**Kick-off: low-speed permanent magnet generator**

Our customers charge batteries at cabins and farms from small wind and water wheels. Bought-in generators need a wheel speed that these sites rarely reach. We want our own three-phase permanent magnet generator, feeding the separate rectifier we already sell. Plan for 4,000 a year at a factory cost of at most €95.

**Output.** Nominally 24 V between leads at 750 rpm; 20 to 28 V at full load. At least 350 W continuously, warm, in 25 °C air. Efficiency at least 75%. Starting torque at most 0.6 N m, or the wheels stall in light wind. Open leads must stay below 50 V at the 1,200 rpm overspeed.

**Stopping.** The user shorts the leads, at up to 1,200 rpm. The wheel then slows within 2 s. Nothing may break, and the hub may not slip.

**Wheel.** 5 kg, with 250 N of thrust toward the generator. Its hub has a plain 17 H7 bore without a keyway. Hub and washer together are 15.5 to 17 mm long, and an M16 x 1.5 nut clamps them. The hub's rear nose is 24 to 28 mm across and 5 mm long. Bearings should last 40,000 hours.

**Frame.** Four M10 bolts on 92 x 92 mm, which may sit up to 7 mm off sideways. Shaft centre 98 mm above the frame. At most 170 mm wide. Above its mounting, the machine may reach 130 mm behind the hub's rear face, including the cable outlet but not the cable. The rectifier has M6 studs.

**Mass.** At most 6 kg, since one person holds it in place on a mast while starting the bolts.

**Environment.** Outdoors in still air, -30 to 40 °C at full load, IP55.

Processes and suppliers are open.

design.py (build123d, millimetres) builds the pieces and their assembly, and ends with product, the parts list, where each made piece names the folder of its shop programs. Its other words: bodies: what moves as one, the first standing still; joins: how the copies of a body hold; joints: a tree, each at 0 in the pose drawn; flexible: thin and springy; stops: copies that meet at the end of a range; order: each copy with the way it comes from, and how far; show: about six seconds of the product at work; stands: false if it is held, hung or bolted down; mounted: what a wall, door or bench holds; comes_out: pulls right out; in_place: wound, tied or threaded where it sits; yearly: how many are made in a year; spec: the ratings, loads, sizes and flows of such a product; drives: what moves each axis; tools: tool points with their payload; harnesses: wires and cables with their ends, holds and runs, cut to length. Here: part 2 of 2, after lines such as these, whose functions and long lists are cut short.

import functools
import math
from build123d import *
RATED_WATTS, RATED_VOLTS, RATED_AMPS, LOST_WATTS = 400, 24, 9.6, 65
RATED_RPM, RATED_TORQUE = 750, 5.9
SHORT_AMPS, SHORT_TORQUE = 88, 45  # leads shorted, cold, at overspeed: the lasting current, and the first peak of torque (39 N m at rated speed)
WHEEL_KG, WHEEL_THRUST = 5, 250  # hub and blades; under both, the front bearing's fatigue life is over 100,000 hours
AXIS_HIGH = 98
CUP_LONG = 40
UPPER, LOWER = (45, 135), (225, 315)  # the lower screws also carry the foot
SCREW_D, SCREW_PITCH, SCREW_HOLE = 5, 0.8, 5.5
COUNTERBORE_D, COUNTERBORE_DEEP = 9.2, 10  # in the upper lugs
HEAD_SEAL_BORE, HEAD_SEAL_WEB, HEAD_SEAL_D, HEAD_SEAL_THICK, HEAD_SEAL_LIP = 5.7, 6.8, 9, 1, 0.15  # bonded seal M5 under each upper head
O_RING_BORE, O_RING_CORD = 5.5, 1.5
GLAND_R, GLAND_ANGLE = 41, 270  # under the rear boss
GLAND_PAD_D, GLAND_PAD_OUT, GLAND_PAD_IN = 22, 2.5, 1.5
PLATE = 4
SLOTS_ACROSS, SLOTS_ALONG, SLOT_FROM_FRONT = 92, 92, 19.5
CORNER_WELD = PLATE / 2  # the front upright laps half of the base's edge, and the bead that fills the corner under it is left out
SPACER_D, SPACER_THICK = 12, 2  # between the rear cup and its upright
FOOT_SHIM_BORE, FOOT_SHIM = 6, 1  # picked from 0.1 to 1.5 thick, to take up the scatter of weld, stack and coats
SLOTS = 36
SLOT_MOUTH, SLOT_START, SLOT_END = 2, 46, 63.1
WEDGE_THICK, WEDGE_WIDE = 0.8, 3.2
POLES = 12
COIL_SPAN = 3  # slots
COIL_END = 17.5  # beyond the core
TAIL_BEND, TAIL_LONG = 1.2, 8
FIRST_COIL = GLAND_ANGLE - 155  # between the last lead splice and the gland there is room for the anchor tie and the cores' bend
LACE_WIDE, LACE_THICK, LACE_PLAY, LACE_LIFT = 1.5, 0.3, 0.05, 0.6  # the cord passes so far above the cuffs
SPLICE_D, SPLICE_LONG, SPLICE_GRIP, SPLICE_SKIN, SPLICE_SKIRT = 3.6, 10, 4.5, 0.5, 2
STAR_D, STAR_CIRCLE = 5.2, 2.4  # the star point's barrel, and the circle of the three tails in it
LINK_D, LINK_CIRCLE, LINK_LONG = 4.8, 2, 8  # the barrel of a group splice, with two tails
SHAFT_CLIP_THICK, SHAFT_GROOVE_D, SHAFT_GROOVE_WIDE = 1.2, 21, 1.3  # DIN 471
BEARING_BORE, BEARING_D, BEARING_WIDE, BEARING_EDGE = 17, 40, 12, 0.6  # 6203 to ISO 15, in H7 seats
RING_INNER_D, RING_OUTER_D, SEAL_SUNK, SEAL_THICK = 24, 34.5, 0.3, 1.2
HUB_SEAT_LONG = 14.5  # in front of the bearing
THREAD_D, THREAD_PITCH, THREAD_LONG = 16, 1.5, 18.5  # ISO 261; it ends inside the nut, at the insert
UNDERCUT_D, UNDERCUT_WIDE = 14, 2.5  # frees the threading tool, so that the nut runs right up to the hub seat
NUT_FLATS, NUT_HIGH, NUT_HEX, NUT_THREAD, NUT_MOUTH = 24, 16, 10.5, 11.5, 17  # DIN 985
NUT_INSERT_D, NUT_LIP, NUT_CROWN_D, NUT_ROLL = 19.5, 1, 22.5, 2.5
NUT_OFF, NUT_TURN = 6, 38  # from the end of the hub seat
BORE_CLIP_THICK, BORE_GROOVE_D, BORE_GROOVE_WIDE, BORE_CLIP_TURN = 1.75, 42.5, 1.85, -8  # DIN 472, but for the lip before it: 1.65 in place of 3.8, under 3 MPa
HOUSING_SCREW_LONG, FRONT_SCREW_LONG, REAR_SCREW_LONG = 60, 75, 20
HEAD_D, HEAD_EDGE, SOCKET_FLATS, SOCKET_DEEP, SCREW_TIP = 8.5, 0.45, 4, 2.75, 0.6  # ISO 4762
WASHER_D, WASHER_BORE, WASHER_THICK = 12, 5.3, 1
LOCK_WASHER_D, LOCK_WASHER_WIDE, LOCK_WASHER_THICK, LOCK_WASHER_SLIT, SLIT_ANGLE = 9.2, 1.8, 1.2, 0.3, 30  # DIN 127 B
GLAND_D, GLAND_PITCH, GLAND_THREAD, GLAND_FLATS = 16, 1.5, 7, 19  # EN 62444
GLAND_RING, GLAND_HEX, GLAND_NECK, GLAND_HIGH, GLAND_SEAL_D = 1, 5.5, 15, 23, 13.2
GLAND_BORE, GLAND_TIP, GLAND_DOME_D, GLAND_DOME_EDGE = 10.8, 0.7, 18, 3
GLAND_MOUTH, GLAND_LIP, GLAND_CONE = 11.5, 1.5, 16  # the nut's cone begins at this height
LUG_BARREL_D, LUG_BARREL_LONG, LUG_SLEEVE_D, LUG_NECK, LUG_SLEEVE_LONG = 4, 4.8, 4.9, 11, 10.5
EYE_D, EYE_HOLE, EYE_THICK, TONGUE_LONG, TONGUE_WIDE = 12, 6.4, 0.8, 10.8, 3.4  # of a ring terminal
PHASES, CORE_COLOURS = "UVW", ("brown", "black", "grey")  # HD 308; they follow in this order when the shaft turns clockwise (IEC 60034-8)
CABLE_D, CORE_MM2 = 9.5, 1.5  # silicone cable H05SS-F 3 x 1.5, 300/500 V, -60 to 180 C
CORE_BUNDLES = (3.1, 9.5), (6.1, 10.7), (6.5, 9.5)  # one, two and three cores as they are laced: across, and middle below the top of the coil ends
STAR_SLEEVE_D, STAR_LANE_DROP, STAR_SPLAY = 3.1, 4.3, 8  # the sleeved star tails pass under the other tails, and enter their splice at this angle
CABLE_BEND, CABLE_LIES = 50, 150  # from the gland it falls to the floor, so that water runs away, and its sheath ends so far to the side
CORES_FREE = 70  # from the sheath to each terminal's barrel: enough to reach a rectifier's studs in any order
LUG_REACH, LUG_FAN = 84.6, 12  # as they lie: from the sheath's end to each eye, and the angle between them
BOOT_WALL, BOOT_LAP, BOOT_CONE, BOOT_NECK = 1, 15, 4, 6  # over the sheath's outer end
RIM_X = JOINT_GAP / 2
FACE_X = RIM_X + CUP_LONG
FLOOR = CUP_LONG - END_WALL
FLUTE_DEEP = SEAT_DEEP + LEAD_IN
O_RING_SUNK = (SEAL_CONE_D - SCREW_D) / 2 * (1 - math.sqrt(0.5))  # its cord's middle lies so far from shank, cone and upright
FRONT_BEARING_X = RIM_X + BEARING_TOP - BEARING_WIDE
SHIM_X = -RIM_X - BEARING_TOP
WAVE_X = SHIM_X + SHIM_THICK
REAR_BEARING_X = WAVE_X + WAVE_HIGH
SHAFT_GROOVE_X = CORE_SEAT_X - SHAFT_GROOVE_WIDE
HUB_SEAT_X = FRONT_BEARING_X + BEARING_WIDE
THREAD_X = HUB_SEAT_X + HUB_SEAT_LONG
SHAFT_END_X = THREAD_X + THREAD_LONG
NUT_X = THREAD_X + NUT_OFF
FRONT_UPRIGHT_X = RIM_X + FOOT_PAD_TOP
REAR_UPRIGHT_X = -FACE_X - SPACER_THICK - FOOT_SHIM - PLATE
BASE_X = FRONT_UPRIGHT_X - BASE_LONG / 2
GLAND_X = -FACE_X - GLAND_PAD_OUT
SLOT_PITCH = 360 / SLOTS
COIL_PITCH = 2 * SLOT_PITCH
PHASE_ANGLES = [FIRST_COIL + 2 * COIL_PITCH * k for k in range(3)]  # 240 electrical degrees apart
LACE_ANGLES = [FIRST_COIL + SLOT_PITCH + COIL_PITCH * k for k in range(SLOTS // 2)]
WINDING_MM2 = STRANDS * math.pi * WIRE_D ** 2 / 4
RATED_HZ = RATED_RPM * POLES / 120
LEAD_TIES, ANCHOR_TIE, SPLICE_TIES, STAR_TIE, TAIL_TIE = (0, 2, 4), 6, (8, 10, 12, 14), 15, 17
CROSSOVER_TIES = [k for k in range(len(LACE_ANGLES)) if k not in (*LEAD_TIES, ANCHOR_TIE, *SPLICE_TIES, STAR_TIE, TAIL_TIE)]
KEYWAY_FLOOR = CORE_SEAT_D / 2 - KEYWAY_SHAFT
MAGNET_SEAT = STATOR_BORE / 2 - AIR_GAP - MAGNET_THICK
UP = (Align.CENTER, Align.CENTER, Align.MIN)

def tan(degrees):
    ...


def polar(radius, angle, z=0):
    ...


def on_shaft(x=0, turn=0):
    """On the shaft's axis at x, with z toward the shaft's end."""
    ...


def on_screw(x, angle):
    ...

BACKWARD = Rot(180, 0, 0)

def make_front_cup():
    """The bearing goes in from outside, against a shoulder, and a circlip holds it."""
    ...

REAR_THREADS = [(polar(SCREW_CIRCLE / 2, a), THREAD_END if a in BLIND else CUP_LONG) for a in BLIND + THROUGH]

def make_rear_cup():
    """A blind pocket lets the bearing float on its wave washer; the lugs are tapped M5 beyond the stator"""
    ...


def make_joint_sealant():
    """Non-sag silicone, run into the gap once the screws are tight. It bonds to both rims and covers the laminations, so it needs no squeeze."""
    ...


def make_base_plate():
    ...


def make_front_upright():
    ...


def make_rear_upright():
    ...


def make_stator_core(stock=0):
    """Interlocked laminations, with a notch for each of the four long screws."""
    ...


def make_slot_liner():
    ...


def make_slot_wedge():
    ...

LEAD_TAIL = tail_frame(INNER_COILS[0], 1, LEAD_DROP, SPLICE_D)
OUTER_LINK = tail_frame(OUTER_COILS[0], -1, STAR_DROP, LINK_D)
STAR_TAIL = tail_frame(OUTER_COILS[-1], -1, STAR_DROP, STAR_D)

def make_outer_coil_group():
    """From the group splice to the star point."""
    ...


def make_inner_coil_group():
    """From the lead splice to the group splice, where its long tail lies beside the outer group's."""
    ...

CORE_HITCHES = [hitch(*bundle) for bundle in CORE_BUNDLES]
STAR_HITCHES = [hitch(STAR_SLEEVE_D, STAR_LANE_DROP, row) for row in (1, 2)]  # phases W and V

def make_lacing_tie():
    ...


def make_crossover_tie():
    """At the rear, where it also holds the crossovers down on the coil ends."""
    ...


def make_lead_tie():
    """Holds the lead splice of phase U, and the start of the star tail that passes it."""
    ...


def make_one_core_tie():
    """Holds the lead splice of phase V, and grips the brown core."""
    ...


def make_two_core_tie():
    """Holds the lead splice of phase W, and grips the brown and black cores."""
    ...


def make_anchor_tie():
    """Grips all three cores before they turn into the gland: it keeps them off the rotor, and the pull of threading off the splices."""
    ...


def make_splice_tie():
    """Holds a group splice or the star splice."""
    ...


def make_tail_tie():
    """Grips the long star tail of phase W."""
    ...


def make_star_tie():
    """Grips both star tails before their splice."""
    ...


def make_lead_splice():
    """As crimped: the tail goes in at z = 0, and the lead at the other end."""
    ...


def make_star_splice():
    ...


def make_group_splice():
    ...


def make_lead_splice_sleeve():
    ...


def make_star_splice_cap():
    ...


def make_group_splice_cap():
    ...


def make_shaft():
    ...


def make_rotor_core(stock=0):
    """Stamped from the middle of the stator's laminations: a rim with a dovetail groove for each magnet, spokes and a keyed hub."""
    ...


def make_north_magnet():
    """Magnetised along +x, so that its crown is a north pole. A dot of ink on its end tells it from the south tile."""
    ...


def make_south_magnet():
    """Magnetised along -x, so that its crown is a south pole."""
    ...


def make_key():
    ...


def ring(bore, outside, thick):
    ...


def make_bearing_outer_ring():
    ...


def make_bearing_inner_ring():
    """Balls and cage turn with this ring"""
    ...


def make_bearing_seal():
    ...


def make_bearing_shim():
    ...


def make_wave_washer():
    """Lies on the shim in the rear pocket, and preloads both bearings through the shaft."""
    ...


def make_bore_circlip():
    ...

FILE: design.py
def make_shaft_circlip():
    inner, lug, back, hole, wide, gap = SHAFT_GROOVE_D / 2, 4.2, 2.8, 2, 4, 3.6
    across = (gap + wide) / 2
    with BuildPart() as clip:
        with BuildSketch() as flat:
            with Locations((0, 0.2 * back)):
                Circle(inner + 0.8 * back)  # the ring thins toward its lugs
            with Locations((-across, -0.6 * inner), (across, -0.6 * inner)):
                Rectangle(wide, inner + lug, align=(Align.CENTER, Align.MAX))
            Circle(inner + lug, mode=Mode.INTERSECT)
            Circle(inner, mode=Mode.SUBTRACT)
            Rectangle(gap, inner + 2 * lug, align=(Align.CENTER, Align.MAX), mode=Mode.SUBTRACT)
            fillet(flat.vertices(), 0.15 * back)
            down = math.sqrt((inner + lug - hole) ** 2 - across ** 2)
            with Locations((-across, -down), (across, -down)):
                Circle(hole / 2, mode=Mode.SUBTRACT)
        extrude(amount=SHAFT_CLIP_THICK)
    return clip.part


def hexagon(flats, low, high):
    """With its corners turned off at 30 degrees on both faces."""
    face, corner = 0.48 * flats, 0.58 * flats
    drop = (corner - face) * tan(30)
    with BuildPart() as part:
        with BuildSketch(Plane.XY.offset(low)):
            RegularPolygon(flats / 2, 6, major_radius=False)
        extrude(amount=high - low)
        with BuildSketch(Plane.XZ):
            Polygon((0, low), (face, low), (corner, low + drop), (corner, high - drop), (face, high), (0, high), align=None)
        revolve(axis=Axis.Z, mode=Mode.INTERSECT)
    return part.part


def make_lock_nut():
    body = hexagon(NUT_FLATS, 0, NUT_HEX)
    with BuildPart() as nut:
        Cylinder(NUT_CROWN_D / 2, NUT_HIGH, align=UP)
        fillet(nut.edges().sort_by(Axis.Z)[-1], NUT_ROLL)  # the crown is rolled over the insert
        add(body)
        Hole(THREAD_D / 2)
        with Locations((0, 0, NUT_THREAD)):
            Cylinder(NUT_INSERT_D / 2, NUT_HIGH - NUT_THREAD - NUT_LIP, align=UP, mode=Mode.SUBTRACT)
            Cylinder(NUT_MOUTH / 2, NUT_HIGH, align=UP, mode=Mode.SUBTRACT)
    return nut.part


def make_lock_nut_insert():
    return ring(THREAD_D, NUT_INSERT_D, NUT_HIGH - NUT_THREAD - NUT_LIP)  # its bore is at the thread's major diameter


def socket_screw(length):
    """ISO 4762 M5."""
    with BuildPart() as screw:
        Cylinder(HEAD_D / 2, SCREW_D, align=UP)
        chamfer(screw.edges().sort_by(Axis.Z)[-1], HEAD_EDGE)
        Cylinder(SCREW_D / 2, length, align=(Align.CENTER, Align.CENTER, Align.MAX))
        chamfer(screw.edges().sort_by(Axis.Z)[0], SCREW_TIP)
        with BuildSketch(Plane.XY.offset(SCREW_D)):
            RegularPolygon(SOCKET_FLATS / 2, 6, major_radius=False)
        extrude(amount=-SOCKET_DEEP, mode=Mode.SUBTRACT)
    return screw.part


def make_housing_screw():
    return socket_screw(HOUSING_SCREW_LONG)


def make_front_foot_screw():
    return socket_screw(FRONT_SCREW_LONG)


def make_rear_foot_screw():
    return socket_screw(REAR_SCREW_LONG)


def make_flat_washer():
    return ring(WASHER_BORE, WASHER_D, WASHER_THICK)


def make_spacer_washer():
    return ring(WASHER_BORE, SPACER_D, SPACER_THICK)


def make_foot_shim():
    return ring(FOOT_SHIM_BORE, SPACER_D, FOOT_SHIM)


def make_screw_o_ring():
    """As the cone has closed it, with the volume that it has when free; shank, cone and upright squeeze it alike."""
    radius = SCREW_D / 2 + O_RING_SUNK
    with BuildPart() as o_ring:
        Torus(radius, O_RING_CORD / 2 * math.sqrt((O_RING_BORE + O_RING_CORD) / 2 / radius))
    return o_ring.part


def make_bonded_seal_ring():
    return ring(HEAD_SEAL_WEB, HEAD_SEAL_D, HEAD_SEAL_THICK)


def make_bonded_seal_lip():
    """At its free height: the screw's head presses it down to the steel ring."""
    bore, web, half = HEAD_SEAL_BORE / 2, HEAD_SEAL_WEB / 2, HEAD_SEAL_THICK / 2
    with BuildPart() as lip:
        with BuildSketch(Plane.XZ.shift_origin((0, 0, half))):
            Polygon((bore, 0), (web, 0), (web, half), ((bore + web) / 2, half + HEAD_SEAL_LIP), (bore, half + HEAD_SEAL_LIP), align=None)
            mirror(about=Plane.XZ)
        revolve(axis=Axis.Z)
    return lip.part


def make_spring_washer():
    """Pressed flat."""
    with BuildPart() as washer:
        Cylinder(LOCK_WASHER_D / 2, LOCK_WASHER_THICK, align=UP)
        Hole(LOCK_WASHER_D / 2 - LOCK_WASHER_WIDE)
        with Locations(Location((LOCK_WASHER_D / 2, 0, LOCK_WASHER_THICK / 2), (SLIT_ANGLE, 0, 0))):
            Box(LOCK_WASHER_D / 2, LOCK_WASHER_SLIT, 4 * LOCK_WASHER_THICK, mode=Mode.SUBTRACT)
    return washer.part


def make_gland_body():
    flats = hexagon(GLAND_FLATS, GLAND_RING, GLAND_HEX)
    with BuildPart() as body:
        with Locations((0, 0, -GLAND_THREAD)):
            Cylinder(GLAND_D / 2, GLAND_THREAD + GLAND_NECK, align=UP)
        chamfer(body.edges().sort_by(Axis.Z)[0], GLAND_TIP)
        add(flats)
        Hole(GLAND_BORE / 2)
        with Locations((0, 0, GLAND_HEX)):
            Cylinder(GLAND_SEAL_D / 2, GLAND_NECK, align=UP, mode=Mode.SUBTRACT)
    return body.part


def make_gland_ring():
    return ring(GLAND_D, GLAND_FLATS, GLAND_RING)


def make_gland_seal():
    """As squeezed onto the cable."""
    with BuildPart() as seal:
        with BuildSketch(Plane.XZ):
            Polygon((CABLE_D / 2, GLAND_HEX), (GLAND_SEAL_D / 2, GLAND_HEX), (GLAND_SEAL_D / 2, GLAND_CONE),
                    (GLAND_MOUTH / 2, GLAND_HIGH - GLAND_LIP), (CABLE_D / 2, GLAND_HIGH - GLAND_LIP), align=None)
        revolve(axis=Axis.Z)
    return seal.part


def make_gland_nut():
    low = GLAND_HEX + 1
    flats = hexagon(GLAND_FLATS, low, GLAND_NECK)
    with BuildPart() as nut:
        with Locations((0, 0, low)):
            Cylinder(GLAND_DOME_D / 2, GLAND_HIGH - low, align=UP)
        fillet(nut.edges().sort_by(Axis.Z)[-1], GLAND_DOME_EDGE)
        add(flats)
        with BuildSketch(Plane.XZ):  # thread, then the cone that squeezes the seal
            Polygon((0, low), (GLAND_D / 2, low), (GLAND_D / 2, (GLAND_NECK + GLAND_CONE) / 2), (GLAND_SEAL_D / 2, GLAND_CONE),
                    (GLAND_MOUTH / 2, GLAND_HIGH - GLAND_LIP), (GLAND_MOUTH / 2, GLAND_HIGH), (0, GLAND_HIGH), align=None)
        revolve(axis=Axis.Z, mode=Mode.SUBTRACT)
    return nut.part


def make_ring_lug():
    """For an M6 stud, DIN 46237; the wire leaves along +x."""
    with BuildPart() as lug:
        with BuildSketch():
            Circle(EYE_D / 2)
            Rectangle(TONGUE_LONG, TONGUE_WIDE, align=(Align.MIN, Align.CENTER))
            Circle(EYE_HOLE / 2, mode=Mode.SUBTRACT)
        extrude(amount=EYE_THICK)
        with BuildSketch(Plane.YZ.offset(LUG_NECK - EYE_THICK)):
            with Locations((0, LUG_BARREL_D / 2)):
                Circle(LUG_BARREL_D / 2)
                Circle(LUG_BARREL_D / 2 - EYE_THICK, mode=Mode.SUBTRACT)
        extrude(amount=LUG_BARREL_LONG)
    return lug.part


def make_ring_lug_sleeve():
    with BuildPart() as sleeve:
        with BuildSketch(Plane.YZ.offset(LUG_NECK)):
            with Locations((0, LUG_BARREL_D / 2)):
                Circle(LUG_SLEEVE_D / 2)
                Circle(LUG_BARREL_D / 2, mode=Mode.SUBTRACT)
        extrude(amount=LUG_SLEEVE_LONG)
    return sleeve.part


def make_sheath_boot():
    """As it has closed over the sheath's end, at z = 0, and the cores. It is bedded in silicone, so that no water creeps along inside the cable."""
    sheath, cores = CABLE_D / 2, CORE_BUNDLES[-1][0] / 2
    bore = [(sheath, -BOOT_LAP), (sheath, 0), (cores, BOOT_CONE), (cores, BOOT_CONE + BOOT_NECK)]
    with BuildPart() as boot:
        with BuildSketch(Plane.XZ):
            Polygon(*[(r + BOOT_WALL, z) for r, z in bore], *reversed(bore), align=None)
        revolve(axis=Axis.Z)
    return boot.part


# ---------------------------------------------------------------- Places and wiring

BEARING_PLACES = [on_shaft(FRONT_BEARING_X), on_shaft(REAR_BEARING_X)]
SEAL_SIDES = [Pos(0, 0, SEAL_SUNK + SEAL_THICK) * BACKWARD, Pos(0, 0, BEARING_WIDE - SEAL_SUNK - SEAL_THICK)]
SLOT_PLACES = [on_shaft(0, SLOT_PITCH * k) for k in range(SLOTS)]
PHASE_PLACES = [on_shaft(0, angle) for angle in PHASE_ANGLES]
MAGNET_PLACES = [on_shaft(0, 360 / POLES * k) * Pos(MAGNET_SEAT, 0, 0) for k in range(POLES)]
SPLICE_PLACES = [place * LEAD_TAIL * Pos(0, 0, TAIL_LONG - SPLICE_GRIP) for place in PHASE_PLACES]
LINK_PLACES = [place * OUTER_LINK * Pos(LINK_CIRCLE / 2, 0, TAIL_LONG - SPLICE_GRIP) for place in PHASE_PLACES]
STAR_PLACE = PHASE_PLACES[0] * STAR_TAIL * Pos(STAR_CIRCLE / 2, 0, TAIL_LONG - SPLICE_GRIP)
HEAD_SEAL_PLACES = [on_screw(FACE_X - COUNTERBORE_DEEP, a) for a in UPPER]
WASHER_PLACES = [on_screw(FRONT_UPRIGHT_X + PLATE, a) for a in LOWER] + [on_screw(REAR_UPRIGHT_X, a) * BACKWARD for a in LOWER]
HEAD_PLACES = [place * Pos(0, 0, WASHER_THICK + LOCK_WASHER_THICK) for place in WASHER_PLACES]
GLAND_PLACE = on_shaft(GLAND_X, GLAND_ANGLE) * Pos(GLAND_R, 0, 0) * BACKWARD
CABLE_X = GLAND_X - GLAND_HIGH - CABLE_BEND  # where the cable lies behind the foot
SHEATH_START, GLAND_GRIP = (GLAND_PLACE * Pos(0, 0, z) for z in (-GLAND_THREAD, GLAND_CONE))  # the sheath runs right through the gland
SHEATH_END = Location((CABLE_X, CABLE_LIES, CABLE_D / 2 + BOOT_WALL), (-90, 0, 0))
LUG_PLACES = [Location((CABLE_X, CABLE_LIES, (LUG_SLEEVE_D - LUG_BARREL_D) / 2), (0, 0, side * LUG_FAN - 90)) * Pos(-LUG_REACH, 0) for side in (1, 0, -1)]
REAR_TIE_PLACES = [on_shaft(0, angle) * BACKWARD for angle in LACE_ANGLES]

if __name__ == "__main__":
    liner, wedge, outer_group, inner_group = make_slot_liner(), make_slot_wedge(), make_outer_coil_group(), make_inner_coil_group()
    tie, crossover_tie, splice_tie = make_lacing_tie(), make_crossover_tie(), make_splice_tie()
    group_splice, group_cap, north, south = make_group_splice(), make_group_splice_cap(), make_north_magnet(), make_south_magnet()
    splice, splice_sleeve, lug, lug_sleeve = make_lead_splice(), make_lead_splice_sleeve(), make_ring_lug(), make_ring_lug_sleeve()
    outer_ring, inner_ring, seal = make_bearing_outer_ring(), make_bearing_inner_ring(), make_bearing_seal()
    housing_screw, front_screw, rear_screw = make_housing_screw(), make_front_foot_screw(), make_rear_foot_screw()
    flat_washer, spring_washer, spacer = make_flat_washer(), make_spring_washer(), make_spacer_washer()
    foot_shim, o_ring, seal_ring, seal_lip = make_foot_shim(), make_screw_o_ring(), make_bonded_seal_ring(), make_bonded_seal_lip()
    assembly = Compound(children=[
        Location((BASE_X, 0, 0)) * make_base_plate(),  # Base plate-1
        on_shaft(FRONT_UPRIGHT_X) * Pos(0, CORNER_WELD - AXIS_HIGH) * make_front_upright(),  # Front upright-1
        on_shaft(REAR_UPRIGHT_X) * Pos(0, PLATE - AXIS_HIGH) * make_rear_upright(),  # Rear upright-1
        on_shaft(RIM_X) * make_front_cup(),  # Front cup-1
        on_shaft(-RIM_X, GLAND_ANGLE) * BACKWARD * make_rear_cup(),  # Rear cup-1
        on_shaft() * make_joint_sealant(),  # Joint sealant-1
        on_shaft() * make_stator_core(),  # Stator core-1
        *[place * liner for place in SLOT_PLACES],  # Slot liner
        *[place * Pos(SLOT_START + WEDGE_THICK / 2, 0, 0) * wedge for place in SLOT_PLACES],  # Slot wedge
        *[place * outer_group for place in PHASE_PLACES],  # Outer coil group
        *[place * inner_group for place in PHASE_PLACES],  # Inner coil group
        *[on_shaft(0, angle) * tie for angle in LACE_ANGLES],  # Lacing tie
        *[REAR_TIE_PLACES[k] * crossover_tie for k in CROSSOVER_TIES],  # Crossover tie
        *[REAR_TIE_PLACES[k] * splice_tie for k in SPLICE_TIES],  # Splice tie
        REAR_TIE_PLACES[LEAD_TIES[0]] * make_lead_tie(),  # Lead tie-1
        REAR_TIE_PLACES[LEAD_TIES[1]] * make_one_core_tie(),  # One core tie-1
        REAR_TIE_PLACES[LEAD_TIES[2]] * make_two_core_tie(),  # Two core tie-1
        REAR_TIE_PLACES[ANCHOR_TIE] * make_anchor_tie(),  # Anchor tie-1
        REAR_TIE_PLACES[STAR_TIE] * make_star_tie(),  # Star tie-1
        REAR_TIE_PLACES[TAIL_TIE] * make_tail_tie(),  # Tail tie-1
        *[place * splice for place in SPLICE_PLACES],  # Lead splice
        *[place * splice_sleeve for place in SPLICE_PLACES],  # Lead splice sleeve
        *[place * group_splice for place in LINK_PLACES],  # Group splice
        *[place * group_cap for place in LINK_PLACES],  # Group splice cap
        STAR_PLACE * make_star_splice(),  # Star splice-1
        STAR_PLACE * make_star_splice_cap(),  # Star splice cap-1
        on_shaft() * make_shaft(),  # Shaft-1
        on_shaft() * Pos(KEYWAY_FLOOR, 0, 0) * Rot(0, 90, 0) * make_key(),  # Key-1
        on_shaft() * make_rotor_core(),  # Rotor core-1
        *[place * north for place in MAGNET_PLACES[0::2]],  # North magnet
        *[place * south for place in MAGNET_PLACES[1::2]],  # South magnet
        on_shaft(SHAFT_GROOVE_X) * make_shaft_circlip(),  # Shaft circlip-1
        *[place * outer_ring for place in BEARING_PLACES],  # Bearing outer ring
        *[place * inner_ring for place in BEARING_PLACES],  # Bearing inner ring
        *[place * side * seal for place in BEARING_PLACES for side in SEAL_SIDES],  # Bearing seal
        on_shaft(SHIM_X) * make_bearing_shim(),  # Bearing shim-1
        on_shaft(WAVE_X) * make_wave_washer(),  # Wave washer-1
        on_shaft(HUB_SEAT_X, BORE_CLIP_TURN) * make_bore_circlip(),  # Bore circlip-1
        on_shaft(NUT_X, NUT_TURN) * make_lock_nut(),  # Lock nut-1
        on_shaft(NUT_X + NUT_THREAD) * make_lock_nut_insert(),  # Lock nut insert-1
        *[place * seal_ring for place in HEAD_SEAL_PLACES],  # Bonded seal ring
        *[place * seal_lip for place in HEAD_SEAL_PLACES],  # Bonded seal lip
        *[place * Pos(0, 0, HEAD_SEAL_THICK) * housing_screw for place in HEAD_SEAL_PLACES],  # Housing screw
        *[place * front_screw for place in HEAD_PLACES[:2]],  # Front foot screw
        *[place * rear_screw for place in HEAD_PLACES[2:]],  # Rear foot screw
        *[place * flat_washer for place in WASHER_PLACES],  # Flat washer
        *[place * Pos(0, 0, WASHER_THICK) * spring_washer for place in WASHER_PLACES],  # Spring washer
        *[on_screw(-FACE_X - SPACER_THICK, angle) * spacer for angle in LOWER],  # Spacer washer
        *[on_screw(REAR_UPRIGHT_X + PLATE, angle) * foot_shim for angle in LOWER],  # Foot shim
        *[on_screw(FRONT_UPRIGHT_X - O_RING_SUNK, angle) * o_ring for angle in LOWER],  # Screw O-ring
        GLAND_PLACE * make_gland_body(),  # Cable gland body-1
        GLAND_PLACE * make_gland_ring(),  # Cable gland ring-1
        GLAND_PLACE * make_gland_seal(),  # Cable gland seal-1
        GLAND_PLACE * make_gland_nut(),  # Cable gland nut-1
        SHEATH_END * make_sheath_boot(),  # Sheath boot-1
        *[place * lug for place in LUG_PLACES],  # Ring terminal
        *[place * lug_sleeve for place in LUG_PLACES],  # Ring terminal sleeve
    ])


def copies(name, count, first=1):
    return [f"{name}-{n}" for n in range(first, first + count)]


def thread(male, d, pitch, start, end, at=Vector()):
    return {"male": male, "d": d, "pitch": pitch, "from": [at.X, at.Y, start], "to": [at.X, at.Y, end]}


def bearing(n):
    return [f"Bearing outer ring-{n}", f"Bearing inner ring-{n}", *copies("Bearing seal", 2, 2 * n - 1)]


def group_of(k):
    """The group to which the stator's coil number k belongs."""
    return f"{('Inner', 'Outer')[k % 2]} coil group-{2 * k % 3 + 1}"


def laced_group(k):
    """The inner group, on which the tie at lacing place number k bears."""
    return group_of(k + k % 2)


def liners_of(k):
    middle = (FIRST_COIL + COIL_PITCH * k) / SLOT_PITCH
    return [f"Slot liner-{round(middle + side * COIL_SPAN / 2) % SLOTS + 1}" for side in (-1, 1)]


def off_tail(place):
    """A splice's way out: along its tail, toward the axis, and out at the rear."""
    inward = Vector(0, -place.position.Y, AXIS_HIGH - place.position.Z) / 3
    return [list(place.z_axis.direction * (SPLICE_GRIP + SPLICE_SKIRT + 0.2)), list(inward), [-2 * COIL_END, 0, 0]]


def cord(long):
    return {"bought": f"polyester lacing cord, flat {LACE_WIDE} x {LACE_THICK}, class F, {long} long", "material": "fabric", "finish": "#e6dcc0 fabric", "grams": round(long / 3000, 2)}


def heading(place, word="along"):
    """A wire's point at this place, and its way along the place's z."""
    return {"at": list(place.position), word: list(place.z_axis.direction)}


def hitched(tie, k, held):
    """The hold that a tie's hitch gives at the rear lacing place number k."""
    middle, _ = held
    return {"by": tie, "after": tie, **heading(REAR_TIE_PLACES[k] * Pos(middle.X, 0, middle.Y) * Rot(90, 0, 0))}

def output_harness():
    """One cable, stripped at both ends: its cores run uncut from the lead splices to the ring terminals."""
    cores = list(zip((1, 2, 3), PHASES, CORE_COLOURS))
    splices = {f"splice {phase}": {"on": f"Inner coil group-{n}", "drawn": f"Lead splice-{n}", "by": "splice",
                                   **heading(SPLICE_PLACES[n - 1] * Pos(0, 0, SPLICE_LONG), "out")} for n, phase, _ in cores}
    # the rings are wider than the gland's bore, so they go on after threading
    rings = {f"ring {phase}": {"on": f"Ring terminal-{n}", "drawn": f"Ring terminal-{n}", "by": "ring M6", "after": f"Ring terminal-{n}", "fitted_in_place": True,
                               **heading(LUG_PLACES[n - 1] * Pos(LUG_NECK - EYE_THICK + LUG_BARREL_LONG, 0, LUG_BARREL_D / 2) * Rot(0, 90, 0), "out")} for n, phase, _ in cores}
    return {
        "name": "Output", "after": "Lead splice-3",
        "ends": {**splices, **rings,
                 "sheath start": {"by": "strip", "drawn": "Cable gland body-1", **heading(SHEATH_START)},  # level with the gland's inner end
                 "sheath end": {"by": "strip", "drawn": "Sheath boot-1", "after": "Sheath boot-1", "fitted_in_place": True, **heading(SHEATH_END)}},
        "holds": {"one core": hitched("One core tie-1", LEAD_TIES[1], CORE_HITCHES[0]),
                  "two cores": hitched("Two core tie-1", LEAD_TIES[2], CORE_HITCHES[1]),
                  "anchor": hitched("Anchor tie-1", ANCHOR_TIE, CORE_HITCHES[2]),
                  "gland": {"by": "Cable gland seal-1", "after": "Cable gland nut-1", **heading(GLAND_GRIP)}},
        "runs": [["splice U", 25, "one core", 31, "two cores", 30.5, "anchor", 27, "sheath start", GLAND_THREAD + GLAND_CONE, "gland", 195, "sheath end"],
                 ["splice V", 25, "two cores"], ["splice W", 24, "anchor"], *[["sheath end", CORES_FREE, f"ring {phase}"] for phase in PHASES]],
        "wires": [[phase, *ends, f"{CORE_MM2} mm2 {colour} silicone", RATED_AMPS] for n, phase, colour in cores
                  for ends in ((f"splice {phase}.1", f"sheath start.{n}"), (f"sheath end.{n}", f"ring {phase}.1"))],
        "cables": [{"kind": f"3x{CORE_MM2} silicone cable H05SS-F", "d": CABLE_D, "from": "sheath start", "to": "sheath end",
                    "cores": [[phase, str(n), str(n), colour, RATED_AMPS] for n, phase, colour in cores]}],
    }


def star_harness():
    """The winding's own wire, in glass sleeves, from the outer groups of phases V and W to the splice that sits on phase U's tail."""
    tails = {f"tail {PHASES[k]}": {"on": OUTER_GROUPS[k], "by": "lead", **heading(PHASE_PLACES[k] * STAR_TAIL * Pos(0, 0, TAIL_LONG), "out")} for k in (1, 2)}
    holes = {phase: list((STAR_PLACE * Pos(polar(STAR_CIRCLE / 2, angle))).position) for phase, angle in (("V", 60), ("W", -60))}
    return {
        "name": "Star point", "after": "Star splice-1",
        "ends": {**tails, "star": {"on": "Outer coil group-1", "drawn": "Star splice-1", "by": "splice", "pins": holes,
                                   **heading(STAR_PLACE * Pos(STAR_CIRCLE / 4, 0) * Rot(0, 180 - STAR_SPLAY, 0), "out")}},
        "holds": {"long tail": hitched("Tail tie-1", TAIL_TIE, STAR_HITCHES[0]),
                  "hitch W": hitched("Star tie-1", STAR_TIE, STAR_HITCHES[0]), "hitch V": hitched("Star tie-1", STAR_TIE, STAR_HITCHES[1])},
        "runs": [{"via": via, "cover": "white sleeve"} for via in (["tail V", 14.3, "hitch V", 11, "star"], ["tail W", 15.3, "long tail", 31.5, "hitch W", 11.7, "star"])],
        "wires": [["N", f"tail {phase}.1", f"star.{phase}", f"{WINDING_MM2:.2f} mm2 orange enamelled", RATED_AMPS] for phase in holes],
    }


BEARING = "deep groove ball bearing 6203 sealed, clearance C4, 17 x 40 x 12, 9.95 kN"
LOCK_NUT = "nylon-insert lock nut DIN 985 M16 x 1.5"
BONDED_SEAL = "bonded seal M5, 5.7 x 9 x 1, stainless A2 and EPDM"
GLAND = "polyamide cable gland M16 x 1.5 with sealing ring, for a tapped wall, cable 5 to 10 mm, IP68"  # of a grade for -40 to 100 C
RING_LUG = "crimp ring terminal M6, blue, 1.5-2.5 mm2"
BUTT_SPLICE = "crimp butt connector 1.5-2.5 mm2, 27 A, in a class F glass sleeve"
LINK_SPLICE = "closed-end crimp connector 2 x 2.5 mm2, 27 A, in a class F cap"
END_SPLICE = "closed-end crimp connector 3 x 2.5 mm2, 27 A, in a class F cap"
OUTER_GROUPS, INNER_GROUPS = copies("Outer coil group", 3), copies("Inner coil group", 3)
WIRE_TIES = dict(zip(("Lead tie-1", "One core tie-1", "Two core tie-1", "Anchor tie-1", "Star tie-1", "Tail tie-1"), (*LEAD_TIES, ANCHOR_TIE, STAR_TIE, TAIL_TIE)))
NORTH_MAGNETS, SOUTH_MAGNETS = copies("North magnet", POLES // 2), copies("South magnet", POLES // 2)
FRONT, REAR, ABOVE = [1, 0, 0], [-1, 0, 0], [0, 0, 1]
WHITE = "#f1efea paint"
NUT_TIGHT, NUT_FREE = ((along - NUT_OFF) / THREAD_PITCH * 360 for along in (0, THREAD_LONG))
HUB_POINT = [THREAD_X - HUB_SEAT_LONG / 2, 0, AXIS_HIGH]

product = {
    "name": "Low-speed permanent magnet generator, 400 W, 24 V three-phase",
    "yearly": 4000,
    "pieces": {
        "Base plate": {"folder": "base_plate", "material": "mild steel S235", "finish": WHITE},
        "Front upright": {"folder": "front_upright", "material": "mild steel S235", "finish": WHITE},
        "Rear upright": {"folder": "rear_upright", "material": "mild steel S235", "finish": WHITE},
        "Front cup": {"folder": "front_cup", "material": "aluminium A380", "finish": WHITE},
        "Rear cup": {"folder": "rear_cup", "material": "aluminium A380", "finish": WHITE,
                     "threads": [*[thread(False, SCREW_D, SCREW_PITCH, FLUTE_DEEP, end, at) for at, end in REAR_THREADS],
                                 thread(False, GLAND_D, GLAND_PITCH, FLOOR - GLAND_PAD_IN, CUP_LONG + GLAND_PAD_OUT, Vector(GLAND_R, 0))]},
        "Joint sealant": {"folder": "joint_sealant", "material": "silicone", "finish": "black rubber"},  # neutral-cure RTV for -50 to 180 C
        "Stator core": {"folder": "stator_core", "material": "electrical steel M400-50A", "finish": "steel"},
        "Slot liner": {"folder": "slot_liner", "material": "polyester film", "finish": "#5fa9ad plastic"},  # class F laminate of film and fleece (DMD)
        "Slot wedge": {"folder": "slot_wedge", "material": "pultruded GRP", "finish": "#c9b458 plastic"},
        "Outer coil group": {"folder": "outer_coil_group", "material": "copper winding", "finish": "copper"},
        "Inner coil group": {"folder": "inner_coil_group", "material": "copper winding", "finish": "copper"},
        "Shaft": {"folder": "shaft", "material": "stainless steel 420", "finish": "stainless steel",
                  "threads": [thread(True, THREAD_D, THREAD_PITCH, THREAD_X + UNDERCUT_WIDE, SHAFT_END_X)]},
        "Rotor core": {"folder": "rotor_core", "material": "electrical steel M400-50A", "finish": "blackened steel"},
        "North magnet": {"folder": "north_magnet", "material": "magnet NdFeB", "finish": "nickel"},  # both of grade N48SH
        "South magnet": {"folder": "south_magnet", "material": "magnet NdFeB", "finish": "nickel"},
        "Lacing tie": cord(90), "Crossover tie": cord(95), "Splice tie": cord(165), "Lead tie": cord(165), "One core tie": cord(175),
        "Two core tie": cord(185), "Anchor tie": cord(185), "Star tie": cord(185), "Tail tie": cord(105),
        "Lead splice": {"bought": BUTT_SPLICE, "material": "copper, tinned", "finish": "tin", "grams": 0.7},
        "Lead splice sleeve": {"bought": BUTT_SPLICE, "material": "silicone", "finish": "#ddd3a4 plastic", "grams": 0.1},  # on glass braid
        "Group splice": {"bought": LINK_SPLICE, "material": "copper, tinned", "finish": "tin", "grams": 0.95},
        "Group splice cap": {"bought": LINK_SPLICE, "material": "silicone", "finish": "#ddd3a4 plastic", "grams": 0.11},
        "Star splice": {"bought": END_SPLICE, "material": "copper, tinned", "finish": "tin", "grams": 1.25},
        "Star splice cap": {"bought": END_SPLICE, "material": "silicone", "finish": "#ddd3a4 plastic", "grams": 0.14},
        "Key": {"bought": "parallel key DIN6885 A 6 x 6 x 20, steel C45", "material": "steel C45", "finish": "bright steel", "grams": 5.3},
        "Shaft circlip": {"bought": "shaft circlip DIN 471 22 x 1.2, groove 21 x 1.3", "material": "spring steel", "finish": "blackened spring steel", "grams": 1.5},
        "Bearing outer ring": {"bought": BEARING, "material": "bearing steel 100Cr6", "finish": "ground steel", "grams": 28},
        "Bearing inner ring": {"bought": BEARING, "material": "bearing steel 100Cr6", "finish": "ground steel", "grams": 34},
        "Bearing seal": {"bought": BEARING, "material": "rubber NBR", "finish": "black rubber", "grams": 1.5},
        "Bearing shim": {"bought": "shim ring 33 x 39.8 x 0.5, steel, for a housing bore of 40", "material": "steel", "finish": "bright steel", "grams": 1.5},
        "Wave washer": {"bought": "wave spring washer for bearing 6203, 39.6 x 33.2 x 0.5, 70 N", "material": "spring steel", "finish": "bright steel", "grams": 1.4, "flexible": True},
        "Bore circlip": {"bought": "bore circlip DIN 472 40 x 1.75, groove 42.5 x 1.85", "material": "spring steel", "finish": "zinc steel", "grams": 5},
        "Lock nut": {"bought": LOCK_NUT, "material": "steel", "finish": "zinc steel", "grams": 28, "threads": [thread(False, THREAD_D, THREAD_PITCH, 0, NUT_THREAD)]},
        "Lock nut insert": {"bought": LOCK_NUT, "material": "PA6", "finish": "#141a3a plastic", "grams": 0.5,
                            "threads": [thread(False, THREAD_D, THREAD_PITCH, 0, NUT_HIGH - NUT_THREAD - NUT_LIP)]},
        # The screws (class 8.8) and spring washers have a zinc flake coat against the weather, black at the foot
        "Housing screw": {"bought": f"ISO4762 M5x{HOUSING_SCREW_LONG}", "finish": "zinc steel"},
        "Front foot screw": {"bought": f"ISO4762 M5x{FRONT_SCREW_LONG}", "finish": "blackened steel"},
        "Rear foot screw": {"bought": f"ISO4762 M5x{REAR_SCREW_LONG}", "finish": "blackened steel"},
        "Flat washer": {"bought": "flat washer M5, 5.3 x 12 x 1, NF E 25-513 M", "material": "steel", "finish": "zinc steel", "grams": 0.7},
        "Spring washer": {"bought": "spring lock washer M5, DIN 127 B, 5.1 x 9.2 x 1.2", "material": "spring steel", "finish": "blackened steel", "grams": 0.36},
        "Spacer washer": {"bought": "spacer washer M5, 5.3 x 12 x 2", "material": "steel", "finish": "zinc steel", "grams": 1.4},
        "Foot shim": {"bought": "shim ring 6 x 12 x 1, stainless A2, DIN 988", "material": "stainless steel 304", "finish": "stainless steel", "grams": 0.67},
        "Screw O-ring": {"bought": f"O-ring {O_RING_BORE} x {O_RING_CORD}, EPDM 70", "material": "rubber EPDM", "finish": "black rubber", "grams": 0.045},
        "Bonded seal ring": {"bought": BONDED_SEAL, "material": "stainless steel 304", "finish": "stainless steel", "grams": 0.22},
        "Bonded seal lip": {"bought": BONDED_SEAL, "material": "rubber EPDM", "finish": "black rubber", "grams": 0.02},
        "Cable gland body": {"bought": GLAND, "material": "PA6", "finish": "black plastic", "grams": 3.3, "threads": [thread(True, GLAND_D, GLAND_PITCH, GLAND_RING, -GLAND_THREAD)]},
        "Cable gland ring": {"bought": GLAND, "material": "rubber", "finish": "black rubber", "grams": 0.1},
        "Cable gland seal": {"bought": GLAND, "material": "rubber", "finish": "black rubber", "grams": 0.9},
        "Cable gland nut": {"bought": GLAND, "material": "PA6", "finish": "black plastic", "grams": 2.1},
        "Sheath boot": {"bought": "silicone stretch sleeve for cable 6 to 10 mm, 25 long, wall 1", "material": "silicone", "finish": "black rubber", "grams": 0.85},
        "Ring terminal": {"bought": RING_LUG, "material": "copper, tinned", "finish": "tin", "grams": 1.06},
        "Ring terminal sleeve": {"bought": RING_LUG, "material": "PVC", "finish": "blue plastic", "grams": 0.09},
    },
    "bodies": {
        "frame": ["Base plate-1"],
        "rotor": ["Shaft-1", "Key-1", "Rotor core-1", "Shaft circlip-1", *NORTH_MAGNETS, *SOUTH_MAGNETS, *copies("Bearing inner ring", 2)],
        "nut": ["Lock nut-1", "Lock nut insert-1"],
    },
    "joins": [
        ["Front upright-1", "Base plate-1", "weld"], ["Rear upright-1", "Base plate-1", "weld"],  # MIG, in a jig
        ["Stator core-1", "Rear cup-1", "glue"],  # retaining compound for 180 C: 0.12 MPa of shear in a short, about 4 MPa of pull at full heat
        *[["Joint sealant-1", name, "glue"] for name in ("Front cup-1", "Rear cup-1")],  # it cures onto the bare, degreased rims
        # it is the impregnating varnish that bonds liners, wedges and coils
        *[[name, "Stator core-1", "glue"] for name in copies("Slot liner", SLOTS) + copies("Slot wedge", SLOTS)],
        *[[group_of(k), name, "glue"] for k in range(SLOTS // 2) for name in liners_of(k)],
        *[[f"Lacing tie-{k + 1}", group_of(k), "tie"] for k in range(len(LACE_ANGLES))],
        *[[f"Crossover tie-{n}", laced_group(k), "tie"] for n, k in enumerate(CROSSOVER_TIES, 1)],
        *[[f"Splice tie-{n}", name, "tie"] for n, name in enumerate([*OUTER_GROUPS, OUTER_GROUPS[0]], 1)],
        *[[name, laced_group(k), "tie"] for name, k in WIRE_TIES.items()],
        *[[f"Lead splice-{n}", f"Inner coil group-{n}", "crimp"] for n in (1, 2, 3)],  # on tails stripped of their enamel
        *[[f"Group splice-{n}", f"{tier} coil group-{n}", "crimp"] for n in (1, 2, 3) for tier in ("Inner", "Outer")],
        ["Star splice-1", "Outer coil group-1", "crimp"],  # together with the two sleeved star tails
        ["Rotor core-1", "Shaft-1", "press"],
        ["Shaft circlip-1", "Shaft-1", "snap"], ["Bore circlip-1", "Front cup-1", "snap"],
        *[[name, "Rotor core-1", "glue"] for name in NORTH_MAGNETS + SOUTH_MAGNETS],  # toughened acrylic for 150 C with spacer beads, cured cold
        *[[name, "Shaft-1", "press"] for name in copies("Bearing inner ring", 2)],
        # a medium-strength thread locker, put into the tapped holes, holds and seals all six screws; each takes 4 N m, on bare metal
        *[[name, "Rear cup-1", "glue"] for screw in ("Housing screw", "Front foot screw", "Rear foot screw") for name in copies(screw, 2)],
    ],
    "joints": [
        {"name": "shaft", "type": "hinge", "on": "frame", "moves": "rotor", "at": [0, 0, AXIS_HIGH], "axis": FRONT},
        # the nut stops on the user's hub, or without one on the end of the hub seat
        {"name": "hub nut", "type": "screw", "on": "rotor", "moves": "nut", "at": [NUT_X, 0, AXIS_HIGH], "axis": FRONT, "pitch": THREAD_PITCH,
         "range": [NUT_TIGHT, NUT_FREE], "comes_out": True},
    ],
    "stops": [{"joint": "hub nut", "at": NUT_TIGHT, "between": ["Lock nut-1", "Shaft-1"]}],
    # The machine has no motor: the user's wind or water wheel turns the shaft, and stator and rotor brake it.
    # Rated and peak are the torques that it takes at full load and in a gust
    "drives": [{"joint": "shaft", "by": ["Stator core-1", "Rotor core-1"], "rated": RATED_TORQUE, "peak": 2 * RATED_TORQUE, "speed": 6 * RATED_RPM, "brake": False}],
    "tools": [{"on": "Shaft-1", "at": HUB_POINT, "payload_kg": WHEEL_KG}],
    # Supply: the machine is the source, 3 x 24 V, 9.6 A, 75 Hz at 750 rpm. It has no board, sensor or protective conductor.
    # Net  From                                 By                                  To
    # U    Inner coil group-1, Lead splice-1    brown core, 1.5 mm2, 9.6 A          Ring terminal-1
    # V    Inner coil group-2, Lead splice-2    black core, 1.5 mm2, 9.6 A          Ring terminal-2
    # W    Inner coil group-3, Lead splice-3    grey core, 1.5 mm2, 9.6 A           Ring terminal-3
    # N    Outer coil group-1, -2 and -3        their own tails, 2.27 mm2, 9.6 A    Star splice-1, which stays inside
    # In each phase the tails of the inner and the outer group meet in a group splice.
    # The rectifier stands apart, with the stop switch and a fuse of 16 A at most. No wire crosses a joint.
    "harnesses": [output_harness(), star_harness()],
    "order": [
        {"put": ["Base plate-1"]},
        {"put": ["Front upright-1", "Rear upright-1"], "from": ABOVE, "travel": 30},
        {"group": "stator", "steps": [
            {"put": ["Stator core-1"]},
            {"put": copies("Slot liner", SLOTS), "from": FRONT, "travel": 40},
            *[{"put": [name], "in_place": "wound"} for name in OUTER_GROUPS + INNER_GROUPS],  # wound on formers and drawn in
            {"put": copies("Slot wedge", SLOTS), "from": FRONT, "travel": 50},
            # each tail is lifted clear of the coil ends for the crimping tool, and then dressed back
            *[{"put": [f"Group splice-{n}", f"Group splice cap-{n}"], "path": off_tail(place)} for n, place in enumerate(LINK_PLACES, 1)],
            *[{"put": [f"Lead splice-{n}", f"Lead splice sleeve-{n}"], "path": off_tail(place)} for n, place in enumerate(SPLICE_PLACES, 1)],
            {"put": ["Star splice-1", "Star splice cap-1"], "path": off_tail(STAR_PLACE)},
            {"put": copies("Lacing tie", len(LACE_ANGLES)) + copies("Crossover tie", len(CROSSOVER_TIES)), "in_place": "tied"},
            {"put": [*copies("Splice tie", len(SPLICE_TIES)), *WIRE_TIES], "in_place": "tied"},  # then it is impregnated, with the cable held up out of the varnish
        ]},
        {"group": "rotor", "steps": [
            {"put": ["Shaft-1"]},
            {"put": ["Key-1"], "from": [0, 1, 0], "travel": 15},
            {"put": ["Rotor core-1"], "from": REAR, "travel": 70},
            {"put": ["Shaft circlip-1"], "from": REAR, "travel": 45},
            {"put": NORTH_MAGNETS, "from": FRONT, "travel": 100},  # into every second groove
            {"put": SOUTH_MAGNETS, "from": FRONT, "travel": 100},  # a pole tester goes round the rotor before the glue sets
            {"put": bearing(2), "from": REAR, "travel": 20},
        ]},
        {"group": "front end", "steps": [
            {"put": ["Front cup-1"]},
            {"put": bearing(1), "from": FRONT, "travel": 25},
            {"put": ["Bore circlip-1"], "from": FRONT, "travel": 15},
            {"put": ["@rotor"], "from": REAR, "travel": 90},  # the ram bears on the shaft's rear end and a tube on the inner ring, so no ball is loaded
        ]},
        {"group": "generator", "steps": [
            {"put": ["Rear cup-1"]},
            {"put": ["Cable gland body-1", "Cable gland ring-1"], "from": REAR, "travel": 25},
            {"put": ["@stator"], "from": FRONT, "travel": 50},  # over guide rods in the tapped lugs, which line up its notches; its cable is drawn ahead through the gland
            {"put": ["Cable gland seal-1", "Cable gland nut-1"], "from": REAR, "travel": 25},  # over the cable, once its sheath is seen level with the gland's inner end
            {"put": ["Bearing shim-1"], "from": FRONT, "travel": 90},
            {"put": ["Wave washer-1"], "from": FRONT, "travel": 90},
            {"put": ["@front end"], "from": FRONT, "travel": 90},  # on a guide, since the magnets snatch; rear bearing and stator slide into their seats
            {"put": copies("Screw O-ring", 2), "from": FRONT, "travel": 60},  # dry; the shaft points up until the foot is on, and they centre in their cones
            *[{"put": [f"Bonded seal ring-{n}", f"Bonded seal lip-{n}"], "from": FRONT, "travel": 60} for n in (1, 2)],
            {"put": copies("Housing screw", 2), "from": FRONT, "travel": 110},  # only run in
        ]},
        {"put": ["@generator"], "path": [[-SPACER_THICK, 0, 0], [0, 0, 80]]},  # in the room left for the spacers, the O-rings pass clear of the upright
        {"put": copies("Flat washer", 2), "from": FRONT, "travel": 45},
        {"put": copies("Spring washer", 2), "from": FRONT, "travel": 45},
        {"put": copies("Front foot screw", 2), "from": FRONT, "travel": 115},  # all four long screws are now drawn down crosswise
        {"put": copies("Spacer washer", 2), "path": [[0, 0, 25], [-60, 0, 0]]},
        {"put": copies("Foot shim", 2), "path": [[0, 0, 25], [-60, 0, 0]]},
        {"put": copies("Flat washer", 2, 3), "from": REAR, "travel": 55},
        {"put": copies("Spring washer", 2, 3), "from": REAR, "travel": 55},
        {"put": copies("Rear foot screw", 2), "from": REAR, "travel": 75},
        {"put": ["Joint sealant-1"], "in_place": "poured"},  # by a needle 1.6 x 100, which reaches between body and base from either side
        {"put": ["Lock nut-1", "Lock nut insert-1"], "from": FRONT, "travel": 20},
        {"put": ["Sheath boot-1"], "from": [0, 1, 0], "travel": CORES_FREE + BOOT_LAP},
        *[{"put": [f"Ring terminal-{n}", f"Ring terminal sleeve-{n}"], "from": list(-place.x_axis.direction), "travel": 30} for n, place in enumerate(LUG_PLACES, 1)],
    ],
    "show": [{"move": {"hub nut": NUT_TIGHT}, "seconds": 1.5}, {"move": {"shaft": -1440}, "seconds": 4.5, "steady": True}],
    "stands": False, "mounted": ["Base plate-1"],  # bolted down in use; loose, it stands to over 25 degrees
    "spec": {
        "volts": RATED_VOLTS, "amps": RATED_AMPS, "hz": RATED_HZ, "watts": RATED_WATTS, "watts_lost": LOST_WATTS, "ka": SHORT_AMPS / 1000,
        "cooling": "IC410",  # closed, with no fan: the fins give the heat to the air round them
        "ip": "IP55", "grams": 4800,
        "mates": [["Shaft-1", "M16x1.5"], ["Cable gland body-1", "gland M16"], *[[name, "lug M6"] for name in copies("Ring terminal", 3)],
                  ["Base plate-1", f"holes {SLOTS_ALONG}"]],
        "swap": {"pull": ABOVE, "grip": "Front cup-1", "release": "four M10 bolts in the base", "live": False, "tools": True},  # the foot stays on
        "loads": [{"joint": "shaft", "newton_metres": SHORT_TORQUE},
                  {"on": "Shaft-1", "newtons": WHEEL_THRUST, "way": REAR, "at": HUB_POINT}],
    },
}
